Our 3U rack routers cool their line cards with a slide-in fan tray, which field staff change while the router runs.
We need a new tray: 4,000 a year, at a middle price.

1. Cooling: carry off 400 W at 15 K air rise against 30 Pa, even with one fan stopped. Air passes from the bay's floor to its ceiling, through a field 115 mm square centred 82 mm behind the chassis face.
2. Swap: under a minute, no tools, no loose parts. It must not plug in upside down.
3. Bay: 126.5 mm wide, 30 mm high. A floor groove, 2 mm wide and 3.5 mm deep, follows one side wall. Earthing fingers in the ceiling, 5 to 11 mm behind the chassis face, press the tray down and need bare metal within 1.5 mm of the ceiling.
4. Chassis nut: M3, 4 mm deep, 58.5 mm from the bay's middle away from the groove, 4 mm below the floor.
5. Front: within 128 mm width, 10 mm below the floor, 2 mm above the ceiling and 30 mm out from the chassis face.
6. Backplane, placed within 0.2 mm: 24 pins (four rows of six, 2 mm grid, three lengths), 27.5 mm from the middle on the nut's side, 15.9 mm above the floor; a 3 mm guide pin 19.5 mm to the other side, 14.9 mm up. Tips lie 180 mm (contacts) and 176 mm (guide) behind the chassis face; free depths are 186 and 192 mm.
7. Supply: 12 V, at most 40 W. The router sets speed from 40 to 100% and reads each fan's speed. A shorted fan must not stop the others.
8. Loads: 100 N pull and 50 N across the grip; 50 N at the backplane contacts.
9. At every speed, less unbalance should reach the chassis than from fans fixed solid.
10. Mass under 700 g. Air up to 50 °C. Plastic parts over 4 g to UL 94 V-0.

**Design reasoning**

**1. Air and loads.** 400 W / (1.2 kg/m³ × 1,005 J/kgK × 15 K) = 0.022 m³/s, so 22 l/s must pass with one fan dead, or 24 l/s in the thinner air at 50 °C. The loads are 100 N outward, 50 N across the grip and 50 N at the contacts.

**2. Four fans of 60 mm.** One 120 mm fan fits the bay, but when it stops, so does the cooling. With two 80 mm fans, the survivor must carry everything, plus what flows back through its dead neighbour. Four 60 mm fans leave three running. At 62 mm pitch they span 122 mm, between walls 124 mm apart inside. Guides (1.5 mm), deck (1 mm) and a rubber gap (1 mm) leave 26.5 mm of the 30, so the fans are 25 mm thick.

Each fan is estimated at 17 l/s free and 170 Pa blocked. Three at 30 Pa give 3 × 17 × (1 − 30/170) = 42 l/s. Leaks run at about 0.6 × √(2 × 30/1.2) = 4.2 m/s: 7 l/s through the dead fan's 1,660 mm² and 4 l/s through the 960 mm² of gap round the frames. About 31 l/s remain.

**3. An open carrier.** The fans hang under a deck of 1 mm galvanised steel with folded sides. A closed box would need a bottom sheet in the 1 mm left between fans and wall edges, and swaying fans would knock on it. The openings are 64 mm circles clipped to 59.6 mm. That leaves strips of 2.4 mm between openings and 1.2 mm of steel beside each mount hole: thin, but it keeps the outlets clear.

**4. Sliding without rubbing rubber.**
- The walls are 126 mm apart outside. Four tabs and two pads stand 1.5 mm above the deck, and the 1 mm mount heads stay below them. Walls and guides are 29.5 mm high, so play is 0.5 mm both ways.
- The rear tongues lean in by about 2 mm to find the mouth.
- A 3 mm key under one wall runs in the groove. Upside down, the 31 mm of deck and keyed wall meet a 30 mm bay, and the tray stops about 24 mm in.

**5. Blind mating.** The receptacle's funnels accept 0.5 mm pins ± 0.65 mm. Sideways, bay play (0.25), backplane error (0.2) and screw clearance in the board (0.1) already add up to 0.55 mm, so a guide socket uses the router's pin. Its bore takes the pin about 10.5 mm before home; the contacts start at 5.5 mm. The board is screwed down, and the play in the bay lets the tray shift sideways and up. Ground pins make first, presence and enable pins last.

**6. A front that is box and plate.** The fan field leaves 16 mm between the carrier's front wall and the chassis face. Folding the face from the carrier would make it 1 mm thick, and it must be wider and taller than the body. So a 1.5 mm cover fills the space, and a 1.5 mm plate, 127 x 40 mm, is spot welded to it. The cover's bare top lies 1 mm under the ceiling for the fingers. Its rear lip butts on the front wall, which takes the push.

Under 100 N, each handle screw loads the sheets with 50 N, 46 mm from the side flanges: 2,310 N·mm over (63.2 × 1.5²/6 = 23.7 mm³) = 98 MPa. DX51D has no guaranteed yield point, but usually yields above 200 MPa.

**7. A handle for one finger.** A 4 mm stainless rod is bent to a U, 23.5 mm wide inside and 18.5 mm clear of the plate. The pull gives at most 100 × 27.5/4 / 6.28 = 109 MPa. The 50 N across gives 512 N·mm a leg, or 96 MPa where the leg is tapped M2.5. Annealed 304 yields near 210 MPa. A wider handle would take more fingers but stress the rod more.

**8. A screw that hides when undone.** A fixed screw would hit the chassis before the plate seats. This one is drawn back by a spring until its tip is flush with the plate. It moves 4 mm and puts 3 mm of full thread in the nut. The spring rate is 70,000 × 0.4⁴ / (8 × 5.1³ × 5) = 0.34 N/mm, so it gives 1.3 N undone and 2.7 N done up. The screw floats 0.25 mm each way, as the tray does sideways. A collar keeps it in its ferrule.

**9. Soft mounts, with a price.** Sixteen silicone mounts carry the fans. The collars of one fan are estimated at 24 N/mm; with 75 g, √(24,000/0.075)/2π = 90 Hz. At 142 turns a second, 1/((142/90)² − 1) = two thirds of the unbalance passes. Below 90 × √2 = 127 Hz the mounts amplify it. Isolating down to 40% speed would take mounts under 5 N/mm, and a 10 g knock (7.4 N) would then throw a fan 1.5 mm, into walls 1 mm away.

**10. Our own frame and impeller on a bought motor.** Complete fans would spare us moulds and balancing. Our own frame carries the four leads in a channel along one strut and under a keeper at the rim, out of the air and the rotor. They run back in the 3 mm between the two rows' barrels, two abreast (2.2 mm). Blade tips clear the bore by 0.7 to 0.9 mm.

**11. A board behind the fans.** It is 32 x 80 mm, on three M3 standoffs. A fan draws 8.4/12 = 0.7 A and has its own 1.25 A fuse beside its header; behind one common fuse, a shorted fan would stop all four. At the inlet sit a 4 A fuse, for the 2.8 A of the four, and a switch that starts them softly when the tray is plugged in live. A shorted fan's fuse must blow before the inlet's fuse, the switch or the router's supply gives way: to be tested.

**Making, at 4,000 trays a year**
- Carrier: turret-punched and formed in one die, because the tabs stand on the bends, where a brake cannot reach.
- Cover and plate: laser; the cover is bent on a brake, with reliefs at its corners.
- Handle: bent rod, drilled and tapped.
- Screw, knob, ferrule: turned; the knob's slot is milled. The spring is coiled from stainless wire.
- Board: FR4, with its parts soldered on.
- Mounts: moulded silicone, 64,000 a year.
- Frames and impellers: injection moulded in PBT-GF30 V0, with draft.
- Bought: motors, connectors, fuses, inlet switches, standoffs, clinch nuts, screws, labels, ties.

**Assembly**
1. Press standoffs into the carrier and nuts into the cover; pull the mounts into the deck.
2. Draw each motor's leads through the seat and screw the motor into its frame; glue on the impeller, balance it, hook in the leads, fit their plug and stick on the label.
3. Pull the mounts through the fans and trim the tails.
4. Solder the fuses, the inlet switch, the headers and the receptacle to the board, screw on the guide socket, and screw the board down; plug in and tie the leads.
5. Weld plate to cover, flare in the ferrule, and fit spring, knob and screw. Rivet the screw, then attach the handle from behind.
6. Push the front between the carrier's ears and fit two screws a side, with thread lock.

**Check against the brief**
1. Cooling: to be tested; estimated 31 l/s for 22 to 24. The openings span the field. The unsealed gap round the frames costs flow.
2. Swap: no tools or loose parts, and the key stops a wrong entry: met. The minute is to be tested. Pulled out live, the blades coast on within a finger's reach: guards or a motor brake aren't in the model yet, and one of them must be settled before release.
3. Bay: met; 126 x 29.5 mm, bare metal 1 mm under the ceiling.
4. Nut: met, with 3 mm of full thread. This one screw clamps only one corner of the front; whether the far side stays seated while the fans shake it is to be tested.
5. Front: met; 127 mm wide, 9 mm below the floor, 1 to 1.5 mm above the ceiling, 24 mm out. At the sides the plate covers the bay's edge by only 0.25 mm, and by nothing if the tray sits to one side. It must be widened towards 127.5 mm, the most that this play allows within 128 mm.
6. Backplane: depths met, 185.5 and 190 mm. The guide's bore has 0.1 mm of play round the pin and the tray cannot sink into the floor, so a pin 0.2 mm low must bend the board by 0.1 mm: to be tested.
7. Supply: 4 × 8.4 = 33.6 W, met. Speed control, the reading of each fan's speed, live plugging and fault separation are to be tested.
8. Loads: the pull is met by the stresses above, and so is the rod under 50 N across; the handle's screws and the front under that load are to be tested. The contacts' 50 N acts 12 mm below the deck's face, a couple of about 33 N over standoffs 18 mm apart lengthwise; their hold in the sheet is to be tested.
9. Unbalance: met at full speed by estimate, missed below about 7,600 rpm. The router should not dwell near 5,400 rpm. Before release the mounts must come down to 3.5 N/mm a fan, which isolates from 2,900 rpm, where 40% speed is 3,400, with soft stops that catch a knocked fan short of the walls. Collars 1 mm high cannot be that soft, so longer rubber must reach down between the frame's flanges; its stiffness is to be tested. The model still has the 1 mm collars, without the longer rubber or the soft stops.
10. Mass: 600 to 650 g by estimate, of which motors 4 × 42 = 168 g: too near 700 g to call met before a tray is weighed. V-0: specified, but the PBT grade must be confirmed to hold it at 0.8 mm, the keeper's thickness. Running at 50 °C: to be tested.
11. Price: not costed.

design.py (build123d, millimetres) builds the pieces and their assembly, and ends with product, the parts list, where each made piece names the folder of its shop programs. Its other words: bodies: what moves as one, the first standing still; joins: how the copies of a body hold; joints: a tree, each at 0 in the pose drawn; stops: copies that meet at the end of a range; springs: their two ends; cables: drawn only; order: each copy with the way it comes from, and how far; show: about six seconds of the product at work; stands: false if it is held, hung or bolted down; mounted: what a wall, door or bench holds; set: formed after fitting; part_of: the larger machine; in_place: wound, tied or threaded where it sits; yearly: how many are made in a year; spec: the ratings, loads, sizes and flows of such a product; tools: tool points with their payload. Part 1 of 2:

FILE: design.py
"""Hot-swap router fan tray: four 60 mm fans on rubber mounts under a folded steel carrier."""
from math import cos, radians, sin, tan

from build123d import *


# Sheet
T = 1
BEND_R = 1  # inside
BEND_OUT = BEND_R + T

# Fans (standard: fan 60), outlet face up, leads to the front. Many makers buy such fans whole; here only their motors are bought
FAN_S, FAN_SQUARE, FAN_HOLE, FAN_PITCH = 60, 50, 4.3, 62
FAN_T, FAN_FLANGE, FAN_CORNER, BARREL = 25, 3, 4, 59
FAN_GAP = 1  # between frame and deck
DRAFT, HUB_DRAFT = tan(radians(0.6)), tan(radians(1))
BORE, FLARE, FLARE_DEPTH, RIM = 56, 64, 2.5, 1
SEAT_D, STRUT_W, STRUT_BLEND = 34, 4, 2
SEAT_T, RECESS_D, BOSS_D, BOSS_H = 1.5, 28, 11, 4.5
STRUTS = [(120, -1), (240, -4)]  # direction, offset from the axis
DUCT_Y, DUCT_W = -4, 8.5  # the third strut, which carries the leads
CHANNEL_X, CHANNEL_W, CHANNEL_DEPTH = 9, 6.3, 1.6
KEEPER_W, KEEPER_T, KEEPER_GAP, CHUTE = 1.5, 0.8, 1.2, 2.5  # at the rim the leads dive under a hook
HUB_D, BLADES, TIP_GAP = 32, 7, 0.7
HUB_TOP, HUB_NOSE, HUB_FLOOR, HUB_R = -3.5, -24.5, -22.8, 1.2
BLADE_Z, BLADE_RISE, CAMBER, BLADE_LAND = -14, 15, 1.2, 0.3
BLADE_SECTIONS = [(12, 10, 0, 2.6), (20.5, 17, -0.5, 2), (29, 24, -4, 1.8)]  # radius, width, sweep, height of the edge
PARTING_Z, SHUT_OFF = BLADE_Z - BLADE_RISE / 2 - BLADE_LAND, tan(radians(3.5))  # the mould parts just under the blades, and its steps lean
TUBE_D, TUBE_PLAY = 8, 0.05  # the motor's bearing tube slips into its reamed seat
M2, M2_CLEAR, M2_HEAD_ROOM, M2_SUNK, M2_TAP = 2, 2.4, 4.4, 1.8, 4.5  # three screws under the label hold the motor's base
POST_D, POST_CIRCLE = 7, 16
POSTS = [(POST_CIRCLE / 2 * cos(radians(angle)), POST_CIRCLE / 2 * sin(radians(angle))) for angle in (60, 180, 300)]
DRIVER_D, DRIVER_T, STATOR_D, STATOR_END = 27, 1, 22, -20
SHAFT_D, SHAFT_END, SHAFT_PLAY = 3, -1, 0.1
CUP_D, CUP_TOP, AIR_GAP, GLUE_GAP = 28, -7, 0.3, 0.03
RIBS, RIB_D, RIB_L, RIB_CRUSH = 6, 1, 8, 0.02  # parallel ribs that centre the impeller on the cup
DOG_D, DOG_H, DOG_CIRCLE, DOG_PLAY = 2, 1.5, 16, 0.5  # three pegs by which the cup drives the impeller
LABEL_D, LABEL_T = 29, 0.1
LEAD_D, LEAD_PITCH = 1.1, 1.3
LEAD_COLOURS = ["red", "black", "blue", "yellow"]  # 12 V, ground, tachometer, PWM
LEAD_PINS = [0.5, 1.5, -0.5, -1.5]  # their places in the plug
LEAD_LEVELS = 18, 24  # of the rear and the front fans' leads, between the flanges
FANS = [(i * FAN_PITCH / 2, j * FAN_PITCH / 2) for j in (1, -1) for i in (-1, 1)]
MOUNTS = [(x + i * FAN_SQUARE / 2, y + j * FAN_SQUARE / 2) for x, y in FANS for j in (1, -1) for i in (-1, 1)]

# Carrier: origin on the deck's outer face, amid the fans
# The bay is the maker's own: 0.5 wider than the walls and 0.5 higher than walls and guides, with a groove for the key
DECK_Z = 37
FAN_Z = DECK_Z - T - FAN_GAP
REAR_X, FRONT_X, HALF_W, WALL_H = -96, 66, 63, 28
KEY_H = 3  # the far wall is deeper by this key, so the tray cannot enter upside down
DECK_EDGE = HALF_W - BEND_OUT  # where the side bends begin
DECK_END = FRONT_X - BEND_OUT  # where the front bend begins
TAPER_X, TAPER, TONGUE_ANGLE = -85.5, 2.5, 14
TONGUE_X = TAPER_X - 1.5
OPENING_D, OPENING_FLATS, NOTCH_W = 64, 59.6, 29.5
GUIDE_H = 1.5  # tabs and pads stand above the mounts' heads and run on the bay's wall
TAB_W, TAB_REACH, TAB_R = 15, 5, 2
TAB_RAMP, TAB_RAMP_R = 30, 3  # both ends of a tab slope down to the deck, and ride over the bay's lip
PAD_X, PAD_L, PAD_W, SLOT_W = -75.5, 12, 10, 2
PAD_Y = DECK_EDGE - PAD_W / 2
TIE_AT, BRIDGE_L, BRIDGE_W, BRIDGE_H = (-73, 41.5), 11, 3, 2.5
RAMP_FOOT = 0.7  # flat at each end of a pad or bridge
STANDOFFS = [(-74.5, 22), (-85.5, -15), (-67.5, -43)]
FRONT_HALF_W, JOG_X, EAR_X, EAR_Y = 58, (66.5, 68.5), 79, 61  # front wall, and ears set in by more than a screw's head

# Front cover and face plate. The cover enters the bay, whose contact fingers wipe its bare top; the plate seats on the chassis
WEB_X = 82  # front face of the web
COVER_HALF_W, COVER_H, COVER_R = 62.5, 29, 2  # its top lies 0.5 under the guides
COVER_Z = DECK_Z - WALL_H
PLATE_T, PLATE_W, PLATE_H, PLATE_R = 1.5, 127, 40, 1  # the cover is of the same sheet
COVER_BEND_R, LIP_HALF_W = 1.2, 59.5
COVER_BEND_OUT = COVER_BEND_R + PLATE_T
LIP_H = 7  # the rear lip butts on the carrier's front wall
END_X, END_H, END_PLAY, RELIEF = 68, 21, 0.1, 2.5  # end flanges, inside the ears
END_Y = EAR_Y - T - END_PLAY
COVER_SCREW_X, COVER_SCREW_ZS, M3_CLEAR = 73.5, (14, 25), 3.4  # two screws a side
COVER_SCREWS = [(side, z) for side in (-1, 1) for z in COVER_SCREW_ZS]
FACE_X = WEB_X + PLATE_T

# Handle, of bright annealed rod, which takes the tight bends
ROD_D, HANDLE_SPAN, HANDLE_REACH, HANDLE_R, HANDLE_Z = 4, 27.5, 20.5, 4, 18
HANDLE_THREAD, HANDLE_TAP, HANDLE_CORE, HANDLE_DRILL, HANDLE_CLEAR = 2.5, 7, 2.05, 9, 2.9  # M2.5
HANDLE_YS = (-HANDLE_SPAN / 2, HANDLE_SPAN / 2)

# Captive thumb screw, ISO M3 x 0.5; it passes below the tray's body into the chassis. Undone, its tip is flush with the plate's back
M3, M3_PITCH = 3, 0.5
THUMB_Y, THUMB_Z = -58.5, 5
THUMB_STROKE = 4
KNOB_D, KNOB_L, EDGE_BREAK = 10, 7.5, 0.4
FERRULE_D, FERRULE_L = 7.5, 10.5
FLOAT, OVERLAP = 0.25, 0.5  # of the screw, each way; of the knob's sleeve on the ferrule, undone
KNOB_BORE, KNOB_POCKET = FERRULE_D + 2 * FLOAT, OVERLAP + THUMB_STROKE
DRIVER_W, DRIVER_DEPTH, RIVET_ROOM = 1, 0.8, 4  # slot for a screwdriver, over the sunk rivet
STEM_D, KNOB_HOLE, RIVET_D, RIVET_STOCK = 2.5, 2.45, 3.5, 0.2
STEM_L = KNOB_L - KNOB_POCKET - DRIVER_DEPTH
SPIGOT_D, FLARE_D, FERRULE_HOLE, FLOOR_T = 6, 6.8, 6.1, 1
COLLAR_D, COLLAR_T, GROOVE_D, GROOVE_W = 4.2, 0.8, 2.3, 1.2
COLLAR_Z = THUMB_STROKE + GROOVE_W / 2  # from the tip; done up, the collar stays clear of the chassis
REAR_BORE, REAR_DEPTH, FLOOR_HOLE = COLLAR_D + 2 * FLOAT, COLLAR_Z + COLLAR_T, M3 + 2 * FLOAT
SPRING_BORE, SPRING_D, SPRING_WIRE, SPRING_COILS, SPRING_FREE = 5.8, 5.5, 0.4, 5, 12
SPRING_DEPTH = FERRULE_L - REAR_DEPTH - FLOOR_T
SPRING_L = SPRING_DEPTH + THUMB_STROKE
SCREW_L = FERRULE_L + THUMB_STROKE + STEM_L
SPRING_X, KNOB_X = WEB_X + FERRULE_L - SPRING_DEPTH, WEB_X + FERRULE_L - OVERLAP

# Rubber mount, of tear-resistant silicone of 30 Shore A: on four collars a fan sways at about 90 Hz, well under its full 142 turns a second
HEAD_D, HEAD_T = 8.5, 1
NECK_D, BARB_D, BARB_L, BARB_LAND, DECK_STRETCH, FAN_STRETCH = 4.4, 6, 4, 1, 0.2, 0.4
CONE_D, CONE_TIP, CONE_LAND = 5.8, 4.9, 0.3  # the collar
TAIL_D, TAIL_GRIP, TAIL_SUNK = 3, 15, 1

# Clinch standoffs and clinch nuts M3
NUT_D, NUT_H, NUT_HOLE, NUT_SHANK = 6.3, 1.5, 4.2, 0.9
STANDOFF_L, STANDOFF_D = 6, 5.4
STANDOFF_HEX, STANDOFF_HEAD = 6.4, 0.2

# Board, parts facing away from the deck; its own y is the tray's -y
BOARD_X, BOARD_Y, BOARD_T, BOARD_R, BOARD_HOLE = (-95, -63), (-48, 32), 1.6, 2, 3.2
BOARD_Z = DECK_Z - STANDOFF_L
PARTS_Z = BOARD_Z - BOARD_T
GRID, PIN, PIN_HOLE, PIN_L = 2, 0.5, 0.75, 3
HEADERS = [(-73, y) for y in (12, 1, -10, -21)]
HEADER_L, HEADER_W, HEADER_H, HEADER_WALL, HEADER_SHIFT = 9.9, 4.5, 6, 0.6, -0.55  # 2 mm wire-to-board series
PLUG_H, PLUG_LIP, PLUG_PLAY = 6, 1, 0.1
LATCH_W, LATCH_H, LATCH_OUT, LATCH_Z = 3, 1, 0.4, 2  # on one side
PLUG_Z = PARTS_Z - GRID
FUSE, SWITCH = (1.6, 3.2, 0.6), (5, 5, 0.9)  # leadless chips
FUSES = [(-80.5, y) for _, y in HEADERS]  # one beside each fan's header
INLET_FUSE_AT, SWITCH_AT = (-80.5, -31), (-73, -31)
SOCKET_AT, SOCKET_NOSE, SOCKET_W, SOCKET_H = (-89, -27.5), -103.5, 12, 9
SOCKET_ROWS, SOCKET_COLUMNS, SOCKET_HOLE = 4, 6, 0.95  # 2 mm backplane grid
WINDOW, WINDOW_MOUTH, CONTACT_DEPTH = 1.2, 1.8, 6
GUIDE_AT, GUIDE_NOSE, GUIDE_W = (-88, 19.5), -108, 11
GUIDE_BORE, GUIDE_DEPTH, FUNNEL = 3.2, 16, 2  # for a 3 mm guide pin
PEG_D, PEG_PLAY, PEGS = 2, 0.1, [(-4, -3), (-4, 3)]
TAPPER_D, TAPPER_L, TAPPER_PILOT, TAPPER_CLEAR = 2.2, 6.5, 1.75, 2.5  # the guide socket's screw
BODY_TAIL = 5  # of both connector bodies, behind the middle of their pins

# Cable ties: one holds all leads to the bridge, and one each front fan's leads to the front wall
TIE_W, TIE_LOOP, TIE_HEAD, TIE_T = 3.6, (5.5, 6.5), (6.5, 6, 4), 1
LEAD_TIE_W, LEAD_TIE_LOOP, LEAD_TIE_HEAD = 2.5, (5.5, 2.3), (4.7, 5, 3.6)
LEAD_TIE_YS, TIE_HOLE_PITCH = (-15, 15), 7
TIE_HOLES = [(y, LEAD_LEVELS[1] + k * TIE_HOLE_PITCH / 2) for y in LEAD_TIE_YS for k in (-1, 1)]

UP = (Align.CENTER, Align.CENTER, Align.MIN)
DOWN = (Align.CENTER, Align.CENTER, Align.MAX)


def bent(*corners, t=T, r=BEND_R):
    """Section of bent sheet, from the corners of its middle line."""
    with BuildSketch() as section:
        with BuildLine():
            FilletPolyline(*corners, radius=r + t / 2)
        trace(line_width=t)
    return section.sketch


def strap(length, width, height):
    """Strap with 45 degree ramps, pushed out of a sheet whose top is z = 0."""
    foot = length / 2 - RAMP_FOOT
    half = [(length / 2, -T / 2), (foot, -T / 2), (foot - abs(height), height - T / 2)]
    with BuildPart() as piece:
        with BuildSketch(Plane.XZ):
            add(bent(*half, *[(-x, z) for x, z in reversed(half)]))
        extrude(amount=width / 2, both=True)
    return piece.part


def wall_line():
    """Middle line of a side wall, seen from above: lead-in tongue, wall, jog and ear."""
    y, ear_y, tongue = HALF_W - T / 2, EAR_Y - T / 2, TONGUE_X - REAR_X
    tip = (TONGUE_X - tongue * cos(radians(TONGUE_ANGLE)), y - tongue * sin(radians(TONGUE_ANGLE)))
    return [tip, (TONGUE_X, y), (JOG_X[0], y), (JOG_X[1], ear_y), (EAR_X, ear_y)]


def tab_land(grow):
    """The solid under a guide tab's inner face (grow 0) or its outer face (grow T)."""
    slope, sunk = radians(TAB_RAMP), T - grow
    top = TAB_W / 2 - GUIDE_H / tan(slope) - sunk * tan(slope / 2)
    half = [(top, GUIDE_H - sunk), (top + TAB_REACH / tan(slope), GUIDE_H - sunk - TAB_REACH)]
    with BuildPart() as land:
        with BuildSketch(Plane.XZ.offset(sunk - HALF_W)):
            Polygon(*[(-x, z) for x, z in half], *reversed(half), align=None)
        extrude(amount=2 * (TAB_REACH - sunk))
        fillet(land.edges().group_by(Axis.Z)[-1].filter_by(Axis.Y), TAB_RAMP_R + grow)
        fillet(land.edges().group_by(Axis.Y)[-1].sort_by(Axis.Z)[1:], BEND_R + grow)
    return land.part


def make_carrier():
    mid, wall_y = -T / 2, HALF_W - T / 2
    with BuildPart() as tab:  # guide tab, folded in from the wall
        with BuildSketch(Plane.XY.offset(-BEND_OUT)):
            with Locations((0, HALF_W)):
                RectangleRounded(TAB_W, 2 * TAB_REACH, TAB_R)
        extrude(amount=2 * BEND_OUT)
        add(tab_land(T), mode=Mode.INTERSECT)
        add(tab_land(0), mode=Mode.SUBTRACT)
    with BuildPart() as openings:
        with BuildSketch():
            Circle(OPENING_D / 2)
            Rectangle(OPENING_FLATS, OPENING_FLATS, mode=Mode.INTERSECT)
            Rectangle(NOTCH_W, FAN_PITCH / 2 + BEND_OUT, align=(Align.CENTER, Align.MIN))
        extrude(amount=-BEND_OUT)
    with BuildPart() as carrier:
        # Half of the deck, with its tapered rear end, side wall and front wall
        with BuildSketch(Plane.YZ.offset(TAPER_X)):
            add(bent((0, mid), (wall_y, mid), (wall_y, -BEND_OUT - T)))
        extrude(amount=FRONT_X - TAPER_X)
        with Locations((FRONT_X, 0, 0)):  # relief for the front bend
            Box(2 * BEND_OUT, 2 * DECK_EDGE - T, T, align=DOWN, mode=Mode.SUBTRACT)
        with BuildSketch():
            Polygon((REAR_X, 0), (TAPER_X, 0), (TAPER_X, DECK_EDGE), (REAR_X, DECK_EDGE - TAPER), align=None)
        extrude(amount=-T)
        with BuildSketch(Plane.XY.offset(-WALL_H)):
            add(bent(*wall_line()))
        extrude(amount=WALL_H - BEND_OUT)
        with BuildSketch(Plane.XZ):
            add(bent((DECK_END - T, mid), (FRONT_X + mid, mid), (FRONT_X + mid, -WALL_H)))
        extrude(amount=-FRONT_HALF_W)
        # Air openings with their tabs
        with Locations(*FANS[:2]):
            add(openings.part, mode=Mode.SUBTRACT)
        with Locations(*[(x, 0) for x, _ in FANS[:2]]):
            add(tab.part)
        # Guide pad between two slots
        with Locations((PAD_X, PAD_Y)):
            Box(PAD_L, PAD_W + 2 * SLOT_W, BEND_OUT, align=DOWN, mode=Mode.SUBTRACT)
            add(strap(PAD_L, PAD_W, GUIDE_H))
        mirror(about=Plane.XZ)
        with BuildSketch(Plane.XZ.offset(-HALF_W).shift_origin((0, HALF_W, -WALL_H))):  # key
            Polygon((TAPER_X, 0), (TAPER_X + KEY_H, -KEY_H), (DECK_END - KEY_H, -KEY_H), (DECK_END, 0), align=None)
        extrude(amount=T)
        # Holes for the cover's screws and the front ties
        with Locations(*[Location((COVER_SCREW_X, 0, z - DECK_Z), (90, 0, 0)) for z in COVER_SCREW_ZS]):
            Hole(M3_CLEAR / 2)
        with Locations(*[Location((FRONT_X, y, z - DECK_Z), (0, 90, 0)) for y, z in TIE_HOLES]):
            Hole(FAN_HOLE / 2, T)
        # Holes for mounts and standoffs, and the tie bridge
        with Locations(*MOUNTS):
            Hole(FAN_HOLE / 2, T)
        with Locations(*STANDOFFS):
            Hole(STANDOFF_D / 2, T)
        with Locations(TIE_AT):
            Box(BRIDGE_L, BRIDGE_W, T, align=DOWN, mode=Mode.SUBTRACT)
            add(strap(BRIDGE_L, BRIDGE_W, -BRIDGE_H))
    return carrier.part


def make_cover():
    """Origin in the middle of the web's lower front edge."""
    back, mid = FRONT_X - WEB_X, -PLATE_T / 2
    top, end_y, reach = COVER_H + mid, END_Y + mid, COVER_HALF_W - END_Y + COVER_BEND_OUT
    with BuildPart() as cover:
        with BuildSketch(Plane.XZ):  # web and top
            add(bent((back + COVER_BEND_OUT, top), (mid, top), (mid, 0), t=PLATE_T, r=COVER_BEND_R))
        extrude(amount=COVER_HALF_W, both=True)
        fillet(cover.edges().filter_by(Axis.Z).group_by(Axis.X)[0], COVER_R)
        with BuildSketch(Plane.XZ):  # rear lip
            add(bent((back / 2, top), (back - mid, top), (back - mid, COVER_H - LIP_H), t=PLATE_T, r=COVER_BEND_R))
        extrude(amount=LIP_HALF_W, both=True)
        with BuildSketch(Plane.YZ):  # room for the end bends, and their reliefs
            with GridLocations(2 * COVER_HALF_W, 0, 2, 1):
                Rectangle(2 * reach, 2 * END_H)
                with Locations((0, END_H + RELIEF / 2)):
                    SlotCenterToCenter(2 * reach, RELIEF)
        extrude(amount=-PLATE_T, mode=Mode.SUBTRACT)
        with BuildSketch():
            add(bent((END_X - WEB_X, end_y), (mid, end_y), (mid, -end_y), (END_X - WEB_X, -end_y), t=PLATE_T, r=COVER_BEND_R))
        extrude(amount=END_H)
        with Locations(*[Location((COVER_SCREW_X - WEB_X, 0, z - COVER_Z), (90, 0, 0)) for z in COVER_SCREW_ZS]):
            Hole(NUT_HOLE / 2)
        with Locations(*[Location((0, y, HANDLE_Z - COVER_Z), (0, 90, 0)) for y in HANDLE_YS]):
            Hole(HANDLE_CLEAR / 2)
    return cover.part


def make_face_plate():
    """Lies on its back; origin in the middle of its lower edge."""
    with BuildPart() as plate:
        with BuildSketch():
            RectangleRounded(PLATE_W, PLATE_H, PLATE_R, align=(Align.CENTER, Align.MIN))
            with Locations(*[(y, HANDLE_Z) for y in HANDLE_YS]):
                Circle(HANDLE_CLEAR / 2, mode=Mode.SUBTRACT)
        extrude(amount=PLATE_T)
        with Locations(Location((THUMB_Y, THUMB_Z, 0), (180, 0, 0))):
            CounterSinkHole(FERRULE_HOLE / 2, FLARE_D / 2, counter_sink_angle=90)
    return plate.part


def make_handle():
    left, right = HANDLE_YS
    with BuildPart() as handle:
        with BuildLine():
            FilletPolyline((0, left), (HANDLE_REACH, left), (HANDLE_REACH, right), (0, right), radius=HANDLE_R)
        with BuildSketch(Plane.YZ):
            with Locations((left, 0)):
                Circle(ROD_D / 2)
        sweep()
        with Locations(*[Location((0, y, 0), (0, -90, 0)) for y in HANDLE_YS]):
            CounterBoreHole(HANDLE_CORE / 2, HANDLE_THREAD / 2, HANDLE_TAP, HANDLE_DRILL)
    return handle.part


def make_thumb_screw(riveted=True):
    """Origin at the tip. The collar keeps it in the ferrule; its knurled stem is pressed through the knob, up to the shoulder, and riveted."""
    with BuildPart() as screw:
        Cylinder(M3 / 2, SCREW_L - STEM_L, align=UP)
        chamfer(screw.edges().sort_by(Axis.Z)[0], EDGE_BREAK)
        with Locations((0, 0, COLLAR_Z)):
            Cylinder(COLLAR_D / 2, COLLAR_T, align=UP)
            Cylinder(M3, GROOVE_W, align=DOWN, mode=Mode.SUBTRACT)
            Cylinder(GROOVE_D / 2, GROOVE_W, align=DOWN)
        with Locations((0, 0, SCREW_L)):
            Cylinder(STEM_D / 2, STEM_L, align=DOWN)
            if riveted:
                Cone(STEM_D / 2, RIVET_D / 2, (RIVET_D - STEM_D) / 2, align=DOWN)
            else:
                Cylinder(STEM_D / 2, RIVET_STOCK, align=UP)
    return screw.part


def make_knob():
    """Origin on the rim of the sleeve, which runs on the ferrule and hides the spring; the outside is knurled."""
    with BuildPart() as knob:
        Cylinder(KNOB_D / 2, KNOB_L, align=UP)
        chamfer(knob.edges().filter_by(GeomType.CIRCLE), EDGE_BREAK)
        Cylinder(KNOB_BORE / 2, KNOB_POCKET, align=UP, mode=Mode.SUBTRACT)
        with Locations((0, 0, KNOB_L - DRIVER_DEPTH)):
            CounterSinkHole(KNOB_HOLE / 2, RIVET_D / 2, counter_sink_angle=90)
            Cylinder(RIVET_ROOM / 2, DRIVER_DEPTH, align=UP, mode=Mode.SUBTRACT)
            Box(DRIVER_W, KNOB_D, DRIVER_DEPTH, align=UP, mode=Mode.SUBTRACT)
    return knob.part

def make_ferrule(flared=True):
    """Origin at the face plate's back. The spigot is flared into the plate's countersink."""
    flare = (FLARE_D - SPIGOT_D) / 2
    with BuildPart() as ferrule:
        with Locations((0, 0, PLATE_T)):
            Cylinder(FERRULE_D / 2, FERRULE_L - PLATE_T, align=UP)
            Cylinder(SPIGOT_D / 2, PLATE_T, align=DOWN)
        with Locations((0, 0, FERRULE_L)):
            CounterBoreHole(FLOOR_HOLE / 2, SPRING_BORE / 2, SPRING_DEPTH)
        Cylinder(REAR_BORE / 2, REAR_DEPTH, align=UP, mode=Mode.SUBTRACT)
        if flared:
            Cone(FLARE_D / 2, SPIGOT_D / 2, flare, align=UP)
            Cone(REAR_BORE / 2 + flare, REAR_BORE / 2, flare, align=UP, mode=Mode.SUBTRACT)
    return ferrule.part


def make_spring():
    """The room that the coils take, fitted"""
    with BuildPart() as spring:
        Cylinder(SPRING_D / 2, SPRING_L, align=UP)
        Hole(SPRING_D / 2 - SPRING_WIRE)
    return spring.part

def make_mount(trimmed=True):
    """Origin under the head. The conical collar leads itself through the deck and spaces the fan off it; both necks are short, and are fitted stretched.
    The tail is pulled from the inlet side, through both flanges, and then cut off."""
    neck, barb, tail = NECK_D / 2, BARB_D / 2, TAIL_D / 2
    collar_z, fan_z = DECK_STRETCH - T, -T - FAN_GAP
    barb_z = fan_z - FAN_FLANGE + FAN_STRETCH
    end_z = fan_z - FAN_T + (TAIL_SUNK if trimmed else -TAIL_GRIP)
    with BuildPart() as mount:
        with BuildSketch(Plane.XZ) as section:
            with BuildLine():
                Polyline((0, HEAD_T), (HEAD_D / 2, HEAD_T), (HEAD_D / 2, 0), (neck, 0), (neck, collar_z),
                         (CONE_D / 2, collar_z), (CONE_D / 2, collar_z - CONE_LAND), (CONE_TIP / 2, fan_z), (neck, fan_z),
                         (neck, barb_z), (barb, barb_z), (barb, barb_z - BARB_LAND), (tail, barb_z - BARB_L),
                         (tail, end_z), (0, end_z), close=True)
            make_face()
            fillet(section.vertices().group_by(Axis.X)[-1].sort_by(Axis.Y)[-1], EDGE_BREAK)
        revolve(axis=Axis.Z)
    return mount.part


def make_fan_frame():
    """Origin in the middle of the outlet face, as for impeller and motor."""
    half, waist = FAN_S / 2, FAN_T / 2 - FAN_FLANGE
    with BuildPart() as frame:
        with BuildSketch():
            RectangleRounded(FAN_S, FAN_S, FAN_CORNER)
            with GridLocations(FAN_SQUARE, FAN_SQUARE, 2, 2):
                Circle(FAN_HOLE / 2, mode=Mode.SUBTRACT)
        extrude(amount=-FAN_T)
        with BuildSketch(Plane.XZ.shift_origin((0, 0, -FAN_T / 2))):  # between the flanges, drafted for two slides
            Polygon((0, half * DRAFT - waist), (half, -waist), (half, waist), (0, waist - half * DRAFT), (-half, waist), (-half, -waist), align=None)
        extrude(amount=half, both=True, mode=Mode.SUBTRACT)
        Cylinder(BARREL / 2, FAN_T, align=DOWN)
        with BuildPart(mode=Mode.SUBTRACT):  # bore, flared at both ends
            with BuildSketch(Plane.XZ):
                Polygon((0, 0), (0, -FAN_T), (FLARE / 2, -FAN_T), (BORE / 2 + 2 * waist * DRAFT, FLARE_DEPTH - FAN_T),
                        (BORE / 2, -FAN_FLANGE), (BORE / 2, -FLARE_DEPTH), (FLARE / 2, 0), align=None)
            revolve(axis=Axis.Z)
            Box(FAN_S - 2 * RIM, FAN_S - 2 * RIM, FAN_T, align=DOWN, mode=Mode.INTERSECT)
        with BuildSketch() as spider:  # motor seat and struts
            Circle(SEAT_D / 2)
            for angle, shift, width in [(0, DUCT_Y, DUCT_W), *[(*strut, STRUT_W) for strut in STRUTS]]:
                with Locations(Rot(0, 0, angle) * Pos(0, shift)):
                    Rectangle(FLARE / 2, width, align=(Align.MIN, Align.CENTER))
            fillet(spider.vertices().sort_by_distance((0, 0, 0))[:6], STRUT_BLEND)
            Rectangle(FAN_S, FAN_S, mode=Mode.INTERSECT)
        extrude(amount=-FAN_FLANGE)
        with Locations((0, 0, -SEAT_T)):
            Cylinder(RECESS_D / 2, FAN_FLANGE, align=DOWN, mode=Mode.SUBTRACT)
        Cylinder(BOSS_D / 2, BOSS_H, align=DOWN)
        with Locations(*POSTS):
            Cylinder(POST_D / 2, BOSS_H, align=DOWN)
            CounterBoreHole(M2_CLEAR / 2, M2_HEAD_ROOM / 2, M2_SUNK)
        Hole(TUBE_D / 2)
        with BuildSketch(Plane.XZ.offset(-DUCT_Y)):  # channel of the leads; it opens into the seat's recess
            Polygon((CHANNEL_X, 0), (CHANNEL_X, -CHANNEL_DEPTH), (half - CHUTE, -CHANNEL_DEPTH), (half, -CHANNEL_DEPTH - CHUTE), (half, 0), align=None)
        extrude(amount=CHANNEL_W / 2, both=True, mode=Mode.SUBTRACT)
        with Locations((half, DUCT_Y - CHANNEL_W / 2)):  # keeper
            Box(KEEPER_W, CHANNEL_W - KEEPER_GAP, KEEPER_T, align=(Align.MAX, Align.MIN, Align.MAX))
    return frame.part


def camber_line(width, sweep, lift=0):
    """Leading edge, middle and trailing edge of a blade's section."""
    return [(sweep + k * width / 2, BLADE_Z + lift + k * BLADE_RISE / 2 - (0 if k else CAMBER)) for k in (-1, 0, 1)]


def under_blade():
    """The room between a blade's camber line and the hub's nose."""
    with BuildPart() as ramp:
        for radius, width, sweep, _ in BLADE_SECTIONS:
            lead, middle, trail = camber_line(width, sweep)
            before, after = lead[0] - BLADE_LAND, trail[0] + BLADE_LAND
            with BuildSketch(Plane.YZ.offset(radius)):
                with BuildLine():
                    ThreePointArc(lead, middle, trail)
                    Polyline(trail, (after, trail[1]), (after + (trail[1] - HUB_NOSE) * SHUT_OFF, HUB_NOSE), (before, HUB_NOSE), (before, lead[1]), lead)
                make_face()
        loft()
    return ramp.part


def make_impeller():
    """Turns clockwise as seen on the outlet, and blows upward. The blades do not overlap, so the mould opens straight."""
    hub, height, band = HUB_D / 2, HUB_TOP - HUB_NOSE, PARTING_Z - HUB_NOSE - HUB_R
    with BuildPart() as blade:
        for radius, width, sweep, edge in BLADE_SECTIONS:
            lead, _, trail = camber_line(width, sweep)
            upper, lower = [camber_line(width - BLADE_LAND, sweep, s * edge / 2) for s in (1, -1)]
            with BuildSketch(Plane.YZ.offset(radius)):
                with BuildLine():
                    ThreePointArc(*lower)
                    Polyline(lower[-1], trail, upper[-1])
                    ThreePointArc(*reversed(upper))
                    Polyline(upper[0], lead, lower[0])
                make_face()
        loft()
        Cylinder(BORE / 2 - TIP_GAP, FAN_T, align=DOWN, mode=Mode.INTERSECT)
    with BuildPart() as pad:  # under a blade the hub is drafted the other way
        with Locations((0, 0, HUB_NOSE + HUB_R)):
            Cone(hub, hub + height * HUB_DRAFT, height, align=UP)
        add(under_blade(), mode=Mode.INTERSECT)
    with BuildPart() as impeller:
        with Locations((0, 0, HUB_NOSE)):
            Cone(hub, hub - height * HUB_DRAFT, height, align=UP)
        fillet(impeller.edges().sort_by(Axis.Z)[0], HUB_R)
        with Locations((0, 0, HUB_NOSE + HUB_R)):  # up to the parting, drafted like the pads
            Cone(hub, hub + band * HUB_DRAFT, band, align=UP)
        with PolarLocations(0, BLADES):
            add([pad.part, blade.part])
        with Locations((0, 0, HUB_FLOOR)):
            seat, depth = CUP_D / 2 + GLUE_GAP, HUB_TOP - HUB_FLOOR
            Cone(seat, seat + depth * HUB_DRAFT, depth, align=UP, mode=Mode.SUBTRACT)
            with PolarLocations(DOG_CIRCLE / 2, 3):
                Cylinder(DOG_D / 2, DOG_H, align=UP)
            with PolarLocations((CUP_D + RIB_D) / 2 - RIB_CRUSH, RIBS):
                Cylinder(RIB_D / 2, RIB_L, align=UP)
    return impeller.part


def make_motor_stator():
    """Bearing tube, base with three tapped holes, driver board and wound stator."""
    with BuildPart() as stator:
        with Locations((0, 0, -BOSS_H)):
            Cylinder((TUBE_D - TUBE_PLAY) / 2, BOSS_H - AIR_GAP, align=UP)
            chamfer(stator.edges().sort_by(Axis.Z)[-1], EDGE_BREAK)
            Cylinder(DRIVER_D / 2, DRIVER_T, align=DOWN)
            Cylinder(STATOR_D / 2, -BOSS_H - STATOR_END, align=DOWN)
            with Locations(*POSTS):
                Hole(M2 / 2, M2_TAP)
        Hole((SHAFT_D + SHAFT_PLAY) / 2)
    return stator.part


def make_motor_rotor():
    """Steel cup with its magnet ring and shaft."""
    with BuildPart() as rotor:
        with Locations((0, 0, HUB_FLOOR)):
            Cylinder(CUP_D / 2, CUP_TOP - HUB_FLOOR, align=UP)
            fillet(rotor.edges().sort_by(Axis.Z)[0], HUB_R)
            with PolarLocations(DOG_CIRCLE / 2, 3):
                Cylinder((DOG_D + DOG_PLAY) / 2, DOG_H + AIR_GAP, align=UP, mode=Mode.SUBTRACT)
        with Locations((0, 0, STATOR_END - AIR_GAP)):
            Cylinder(STATOR_D / 2 + AIR_GAP, FAN_T, align=UP, mode=Mode.SUBTRACT)
            Cylinder(SHAFT_D / 2, SHAFT_END - STATOR_END, align=UP)
    return rotor.part


def make_hub_label():
    with BuildPart() as label:
        Cylinder(LABEL_D / 2, LABEL_T, align=UP)
    return label.part


def make_standoff():
    with BuildPart() as standoff:
        with BuildSketch():
            RegularPolygon(STANDOFF_HEX / 2, 6, major_radius=False)
        extrude(amount=STANDOFF_HEAD)
        Cylinder(STANDOFF_D / 2, STANDOFF_L, align=DOWN)
        with Locations((0, 0, STANDOFF_HEAD)):
            CounterSinkHole(M3 / 2, M3 / 2 + EDGE_BREAK, counter_sink_angle=90)
    return standoff.part


def make_clinch_nut():
    with BuildPart() as nut:
        Cylinder(NUT_D / 2, NUT_H, align=UP)
        Cylinder(NUT_HOLE / 2, NUT_SHANK, align=DOWN)
        Hole(M3 / 2)
    return nut.part


def make_board():
    holes = [(STANDOFFS, 1, 1, BOARD_HOLE), (HEADERS, 4, 1, PIN_HOLE), ([SOCKET_AT], SOCKET_ROWS, SOCKET_COLUMNS, SOCKET_HOLE),
             ([GUIDE_AT], 1, 1, TAPPER_CLEAR), ([(GUIDE_AT[0] + x, GUIDE_AT[1] + y) for x, y in PEGS], 1, 1, PEG_D)]
    with BuildPart() as board:
        with BuildSketch():
            with Locations((sum(BOARD_X) / 2, -sum(BOARD_Y) / 2)):
                RectangleRounded(BOARD_X[1] - BOARD_X[0], BOARD_Y[1] - BOARD_Y[0], BOARD_R)
            for places, across, along, diameter in holes:
                with Locations(*[(x, -y) for x, y in places]):
                    with GridLocations(GRID, GRID, across, along):
                        Circle(diameter / 2, mode=Mode.SUBTRACT)
        extrude(amount=BOARD_T)
    return board.part


def make_chip(size):
    """Origin on the board, below which it hangs."""
    with BuildPart() as chip:
        Box(*size, align=DOWN)
    return chip.part


def make_header():
    """Origin on the board, amid the pins; like the two rear bodies it hangs below it."""
    with BuildPart() as header:
        with Locations((0, HEADER_SHIFT)):
            Box(HEADER_L, HEADER_W, HEADER_H, align=DOWN)
            with Locations((0, 0, -GRID)):
                Box(HEADER_L - 2 * HEADER_WALL, HEADER_W - 2 * HEADER_WALL, HEADER_H, align=DOWN, mode=Mode.SUBTRACT)
                with Locations((0, HEADER_W / 2, -LATCH_Z)):  # window for the plug's latch
                    Box(LATCH_W + PLUG_PLAY, HEADER_W, LATCH_H + PLUG_PLAY, mode=Mode.SUBTRACT)
        with GridLocations(GRID, 0, 4, 1):
            Box(PIN, PIN, PIN_L, align=UP)
    return header.part


def make_plug():
    """Its crimp contacts and its key are left out"""
    length, width = HEADER_L - 2 * HEADER_WALL - PLUG_PLAY, HEADER_W - 2 * HEADER_WALL - PLUG_PLAY
    with BuildPart() as plug:
        Box(length, width, PLUG_H, align=DOWN)
        with Locations((0, 0, -PLUG_H)):
            Box(HEADER_L, HEADER_W, PLUG_LIP, align=UP)
        with BuildSketch(Plane.YZ):  # latch, with a ramp each way
            with Locations((width / 2, -LATCH_Z)):
                Polygon((0, -LATCH_H / 2), (LATCH_OUT, 0), (0, LATCH_H / 2), align=None)
        extrude(amount=LATCH_W / 2, both=True)
    return plug.part


def make_receptacle():
    """Mates with a header whose pins have three lengths: ground makes first, then supply and signals, presence and enable last."""
    nose = SOCKET_NOSE - SOCKET_AT[0]
    with BuildPart() as receptacle:
        with Locations((nose, 0, 0)):
            Box(BODY_TAIL - nose, SOCKET_W, SOCKET_H, align=(Align.MIN, Align.CENTER, Align.MAX))
        with Locations((nose, SOCKET_W / 2, 0)):  # key rib
            Box(BOARD_X[0] - SOCKET_NOSE - 0.5, 1.2, 1.5, align=(Align.MIN, Align.MAX, Align.MIN))
        for size, depth, taper in ((WINDOW, CONTACT_DEPTH, 0), (WINDOW_MOUTH, WINDOW_MOUTH - WINDOW, 30)):  # windows and their funnels
            with BuildSketch(Plane((nose, 0, -SOCKET_H / 2), (0, 1, 0), (1, 0, 0))):
                with GridLocations(GRID, GRID, SOCKET_COLUMNS, SOCKET_ROWS):
                    Rectangle(size, size)
            extrude(amount=depth, taper=taper, mode=Mode.SUBTRACT)
        with GridLocations(GRID, GRID, SOCKET_ROWS, SOCKET_COLUMNS):
            Box(PIN, PIN, PIN_L, align=UP)
    return receptacle.part


def make_guide_socket():
    nose = GUIDE_NOSE - GUIDE_AT[0]
    with BuildPart() as guide:
        with Locations((nose, 0, 0)):
            Box(BODY_TAIL - nose, GUIDE_W, GUIDE_W, align=(Align.MIN, Align.CENTER, Align.MAX))
        chamfer(guide.edges().filter_by(Axis.Z).group_by(Axis.X)[0].sort_by(Axis.Y)[-1], 1.5)
        chamfer(guide.edges().filter_by(Axis.X).group_by(Axis.Y)[0], 0.6)
        with Locations(Location((nose, 0, -GUIDE_W / 2), (0, -90, 0))):
            CounterSinkHole(GUIDE_BORE / 2, GUIDE_BORE / 2 + FUNNEL, GUIDE_DEPTH, 60)
        Hole(TAPPER_PILOT / 2, TAPPER_L)
        with Locations(*PEGS):
            Cylinder((PEG_D - PEG_PLAY) / 2, BOARD_T, align=UP)
    return guide.part


def make_cable_tie(width, loop, head):
    """Origin inside the loop, opposite the head."""
    wide, tall = loop
    with BuildPart() as tie:
        with BuildSketch(Plane.YZ):
            with Locations((0, -tall / 2)):
                RectangleRounded(wide + 2 * TIE_T, tall + 2 * TIE_T, 2 * TIE_T)
                RectangleRounded(wide, tall, TIE_T, mode=Mode.SUBTRACT)
        extrude(amount=width / 2, both=True)
        with Locations((0, 0, -tall - TIE_T / 2)):  # ratchet head, with the tail cut flush in its slot
            Box(*head, align=DOWN)
            Box(width + 0.6, 2 * TIE_T, head[2], align=DOWN, mode=Mode.SUBTRACT)
            Box(width, TIE_T, head[2], align=DOWN)
    return tie.part


def make_screw(d, length, head_d, head_h, socket=0):
    """Button head with a hexagon socket, or pan head with a cross recess."""
    with BuildPart() as screw:
        Cylinder(head_d / 2, head_h, align=UP)
        fillet(screw.edges().sort_by(Axis.Z)[-1], head_h * (0.85 if socket else 0.5))
        Cylinder(d / 2, length, align=DOWN)
        chamfer(screw.edges().sort_by(Axis.Z)[0], d / 10)
        with BuildSketch(Plane.XY.offset(head_h)):
            if socket:
                RegularPolygon(socket / 2, 6, major_radius=False)
            else:
                Rectangle(d, d / 4)
                Rectangle(d / 4, d)
        extrude(amount=-head_h * 0.6, mode=Mode.SUBTRACT)
    return screw.part


def lead(fan, core):
    """One lead, from the motor to its plug. All run back between the two rows' barrels, two abreast at most, held at both ends by ties."""
    (x, y), (plug_x, plug_y) = FANS[fan], HEADERS[fan]
    front, side = x > 0, 1 if y > 0 else -1
    across, layer = (core - 1.5) * LEAD_PITCH, (fan - 1.5) * LEAD_PITCH
    duct_y, duct_z, rim = y + DUCT_Y + across, FAN_Z - CHANNEL_DEPTH + LEAD_D / 2, x + FAN_S / 2
    level, lane = LEAD_LEVELS[front] - side * across, side * LEAD_D / 2
    inward, back = (0, -side, 0), (-1, 0, 0)
    # Along the strut, under the keeper, down the fan's side and in to the middle
    way = [((x + CHANNEL_X + 1.5, duct_y, FAN_Z - BOSS_H), (0, 0, 1)), ((x + CHANNEL_X + 4, duct_y, duct_z), (1, 0, 0)),
           ((rim - CHUTE, duct_y, duct_z), (1, 0, 0)), ((rim - KEEPER_W, duct_y, FAN_Z - KEEPER_T - LEAD_D), (1, 0, -1)),
           ((rim + 0.5, duct_y, duct_z - 5), (0, 0, -1))]
    if front:  # through the tie on the front wall
        way += [((FRONT_X - T - LEAD_PITCH / 2, LEAD_TIE_YS[y > 0] + k * side * LEAD_TIE_W, level), inward) for k in (1, -1)]
    else:
        way += [((rim + 0.5, side * 12, level), inward)]
    way += [((x + FAN_SQUARE / 2 - 1, lane, level), back), ((-FAN_PITCH + 6, lane, level), back)]
    # Behind the fans, through the tie on the bridge, and back to the plug
    tie_x, tie_y, tie_z = TIE_AT[0], TIE_AT[1] + layer, DECK_Z - BRIDGE_H - (T + TIE_LOOP[1]) / 2 - side * across
    pin_x, low = plug_x + LEAD_PINS[core] * GRID, PLUG_Z - PLUG_H - 4 + layer
    way += [((BOARD_X[1] - 2 - lane, 12, level), (0, 1, 0)), ((BOARD_X[1] - 2 - lane, BOARD_Y[1] - 4, level), (0, 1, 0)),
            ((tie_x + TIE_W / 2, tie_y, tie_z), back), ((tie_x - TIE_W / 2, tie_y, tie_z), back),
            ((tie_x - 7 - layer, BOARD_Y[1] - 4, low + across), (0, -1, -0.3)),
            ((pin_x, plug_y + 5, low), (0, -1, 0)), ((pin_x, plug_y, PLUG_Z - PLUG_H), (0, 0, 1))]
    return {"d": LEAD_D, "finish": f"{LEAD_COLOURS[core]} plastic", "through": [["frame", *point] for point in way]}


if __name__ == "__main__":
    frame, impeller, label, mount = make_fan_frame(), make_impeller(), make_hub_label(), make_mount()
    stator, rotor, motor_screw = make_motor_stator(), make_motor_rotor(), make_screw(M2, 6, 4, 1.6)
    lead_tie = make_cable_tie(LEAD_TIE_W, LEAD_TIE_LOOP, LEAD_TIE_HEAD)
    standoff, nut, header, plug = make_standoff(), make_clinch_nut(), make_header(), make_plug()
    fuse = make_chip(FUSE)
    board_screw = make_screw(M3, 6, 5.6, 2.4)
    handle_screw = make_screw(HANDLE_THREAD, 8, 5, 2.1)
    cover_screw = make_screw(M3, 6, 5.7, 1.65, socket=2)
    on_thumb_axis = lambda x: Location((x, THUMB_Y, THUMB_Z), (0, 90, 0))

    assembly = Compound(children=[
        Location((0, 0, DECK_Z)) * make_carrier(),  # Carrier-1
        Location((WEB_X, 0, COVER_Z)) * make_cover(),  # Front cover-1
        Plane.YZ.offset(WEB_X).location * make_face_plate(),  # Face plate-1
        Location((FACE_X, 0, HANDLE_Z)) * make_handle(),  # Handle-1
        *[Location((WEB_X - PLATE_T, y, HANDLE_Z), (0, -90, 0)) * handle_screw for y in HANDLE_YS],  # Handle screw
        *[Location((COVER_SCREW_X, s * (END_Y - PLATE_T), z), (90 * s, 0, 0)) * nut for s, z in COVER_SCREWS],  # Clinch nut
        *[Location((COVER_SCREW_X, s * EAR_Y, z), (-90 * s, 0, 0)) * cover_screw for s, z in COVER_SCREWS],  # Cover screw
        on_thumb_axis(WEB_X) * make_ferrule(),  # Ferrule-1
        on_thumb_axis(SPRING_X) * make_spring(),  # Spring-1
        on_thumb_axis(WEB_X) * make_thumb_screw(),  # Thumb screw-1
        on_thumb_axis(KNOB_X) * make_knob(),  # Knob-1
        *[Location((x, y, DECK_Z)) * mount for x, y in MOUNTS],  # Fan mount
        *[Location((x, y, FAN_Z)) * frame for x, y in FANS],  # Fan frame
        *[Location((x, y, FAN_Z)) * impeller for x, y in FANS],  # Impeller
        *[Location((x, y, FAN_Z)) * stator for x, y in FANS],  # Motor stator
        *[Location((x, y, FAN_Z)) * rotor for x, y in FANS],  # Motor rotor
        *[Location((x + u, y + v, FAN_Z - M2_SUNK)) * motor_screw for x, y in FANS for u, v in POSTS],  # Motor screw
        *[Location((x, y, FAN_Z)) * label for x, y in FANS],  # Hub label
        *[Location((x, y, DECK_Z)) * standoff for x, y in STANDOFFS],  # Clinch standoff
        Location((0, 0, BOARD_Z), (180, 0, 0)) * make_board(),  # Fan board-1
        *[Location((x, y, PARTS_Z), (180, 0, 0)) * board_screw for x, y in STANDOFFS],  # Board screw
        *[Location((x, y, PARTS_Z)) * header for x, y in HEADERS],  # Fan header
        *[Location((x, y, PARTS_Z)) * fuse for x, y in FUSES],  # Fan fuse
        Location((*INLET_FUSE_AT, PARTS_Z)) * fuse,  # Inlet fuse-1
        Location((*SWITCH_AT, PARTS_Z)) * make_chip(SWITCH),  # Inlet switch-1
        *[Location((x, y + HEADER_SHIFT, PLUG_Z)) * plug for x, y in HEADERS],  # Lead plug
        Location((*SOCKET_AT, PARTS_Z)) * make_receptacle(),  # Backplane connector-1
        Location((*GUIDE_AT, PARTS_Z)) * make_guide_socket(),  # Guide socket-1
        Location((*GUIDE_AT, BOARD_Z)) * make_screw(TAPPER_D, TAPPER_L, 4.2, 1.8),  # Guide screw-1
        Location((*TIE_AT, DECK_Z - BRIDGE_H)) * make_cable_tie(TIE_W, TIE_LOOP, TIE_HEAD),  # Cable tie-1
        *[Plane((FRONT_X - LEAD_TIE_LOOP[1], y, LEAD_LEVELS[1]), (0, 1, 0), (-1, 0, 0)).location * lead_tie for y in LEAD_TIE_YS],  # Lead tie
    ])


def copies(name, count):
    return [f"{name}-{n + 1}" for n in range(count)]


# The flow and pressure named with the motor are estimates for the whole fan at 8,500 rpm
MOTOR = "fan motor 12 V 8.4 W, brushless outer rotor 28 x 18, steel base with three M2 holes, four-wire PWM; 36 CFM 170 Pa in a fan 60 x 25"
PBT = {"material": "PBT-GF30 V0", "finish": "black plastic"}
TIE = {"material": "PA66", "finish": "natural white nylon", "flexible": True}
STEEL = {"material": "galvanised steel DX51D", "finish": "zinc steel"}
NUMBERS = range(1, len(FANS) + 1)
CHIPS = [*copies("Fan fuse", len(FANS)), "Inlet fuse-1", "Inlet switch-1"]
MOTOR_SCREWS = {n: copies("Motor screw", 3 * n)[-3:] for n in NUMBERS}
LOCKED = [*[(screw, f"Motor stator-{n}") for n in NUMBERS for screw in MOTOR_SCREWS[n]],
          *zip(copies("Board screw", len(STANDOFFS)), copies("Clinch standoff", len(STANDOFFS))),
          *zip(copies("Cover screw", len(COVER_SCREWS)), copies("Clinch nut", len(COVER_SCREWS))), *zip(copies("Handle screw", 2), ["Handle-1"] * 2)]

product = {
    "name": "Router fan tray",
    "yearly": 4000,
    "pieces": {
        "Carrier": {"folder": "carrier", **STEEL},
        "Front cover": {"folder": "front_cover", **STEEL},
        "Face plate": {"folder": "face_plate", **STEEL},
        "Handle": {"folder": "handle", "material": "stainless steel 304", "finish": "polished stainless steel"},
        "Thumb screw": {"folder": "thumb_screw", "material": "stainless steel 304", "finish": "stainless steel", "set": True},
        "Knob": {"folder": "knob", "material": "free-cutting steel 11SMnPb30", "finish": "nickel"},
        "Ferrule": {"folder": "ferrule", "material": "stainless steel 304", "finish": "stainless steel", "set": True},
        "Spring": {"folder": "spring", "material": "stainless steel 304", "finish": "stainless steel"},
        "Fan mount": {"folder": "fan_mount", "material": "silicone", "finish": "#6ea3f0 rubber"},
        "Fan board": {"folder": "fan_board", "material": "FR4", "finish": "green plastic"},
        "Fan frame": {"folder": "fan_frame", **PBT},
        "Impeller": {"folder": "impeller", **PBT},
        "Motor stator": {"bought": MOTOR, "material": "electrical steel and copper", "finish": "copper", "grams": 24,
                         "threads": [{"male": False, "d": M2, "pitch": 0.4, "from": [x, y, -BOSS_H], "to": [x, y, -BOSS_H - M2_TAP]} for x, y in POSTS]},
        "Motor rotor": {"bought": MOTOR, "material": "steel", "finish": "zinc steel", "grams": 18},
        "Hub label": {"bought": "self-adhesive polyester label, 29 round", "material": "PET", "finish": "white plastic", "grams": 0.1},
        "Lead plug": {"bought": "crimp plug, 4 poles, 2 mm pitch, 2 A", "material": "PA6 V0", "finish": "white plastic", "grams": 0.3},
        "Fan header": {"bought": "shrouded header, 4 poles, 2 mm pitch, 2 A", "material": "PA6 V0", "finish": "white plastic", "grams": 0.3},
        "Fan fuse": {"bought": "chip fuse 1.25 A, 3.2 x 1.6", "material": "FR4", "finish": "white plastic", "grams": 0.01},
        "Inlet fuse": {"bought": "chip fuse 4 A, 3.2 x 1.6", "material": "FR4", "finish": "white plastic", "grams": 0.01},
        "Inlet switch": {"bought": "soft-start switch 12 V 5 A, leadless 5 x 5", "material": "epoxy and copper", "finish": "black plastic", "grams": 0.06},
        "Backplane connector": {"bought": "right-angle backplane receptacle, 2 mm grid, 4 x 6 contacts of 1 A, for pins of three mating lengths", "material": "PBT-GF30 V0", "finish": "#e8e0b0 plastic", "grams": 4},
        "Guide socket": {"bought": "backplane guide socket for a 3 mm pin", "material": "PBT-GF30 V0", "finish": "#e8e0b0 plastic", "grams": 4},
        "Clinch standoff": {"bought": "self-clinching standoff M3 x 6, heavy barrel 5.4, through thread, steel", "material": "zinc steel", "finish": "zinc steel", "grams": 0.8,
                            "threads": [{"male": False, "d": M3, "pitch": M3_PITCH, "from": [0, 0, -STANDOFF_L], "to": [0, 0, 0]}]},
        "Clinch nut": {"bought": "CLINCH M3"},
        "Motor screw": {"bought": "ISO7045 M2x6"},
        "Board screw": {"bought": "ISO7045 M3x6"},
        "Guide screw": {"bought": "TAPPING 2.2x6.5"},
        "Handle screw": {"bought": "ISO7045 M2.5x8"},
        "Cover screw": {"bought": "ISO7380 M3x6", "finish": "blackened steel"},
        "Cable tie": {"bought": "cable tie 3.6 x 140, nylon, 180 N", **TIE, "grams": 0.4},
        "Lead tie": {"bought": "cable tie 2.5 x 100, nylon, 80 N", **TIE, "grams": 0.2},
    },
    "bodies": {"frame": ["Carrier-1"], "thumb screw": ["Thumb screw-1", "Knob-1"],
               **{f"rotor {n}": [f"Motor rotor-{n}", f"Impeller-{n}"] for n in NUMBERS}},
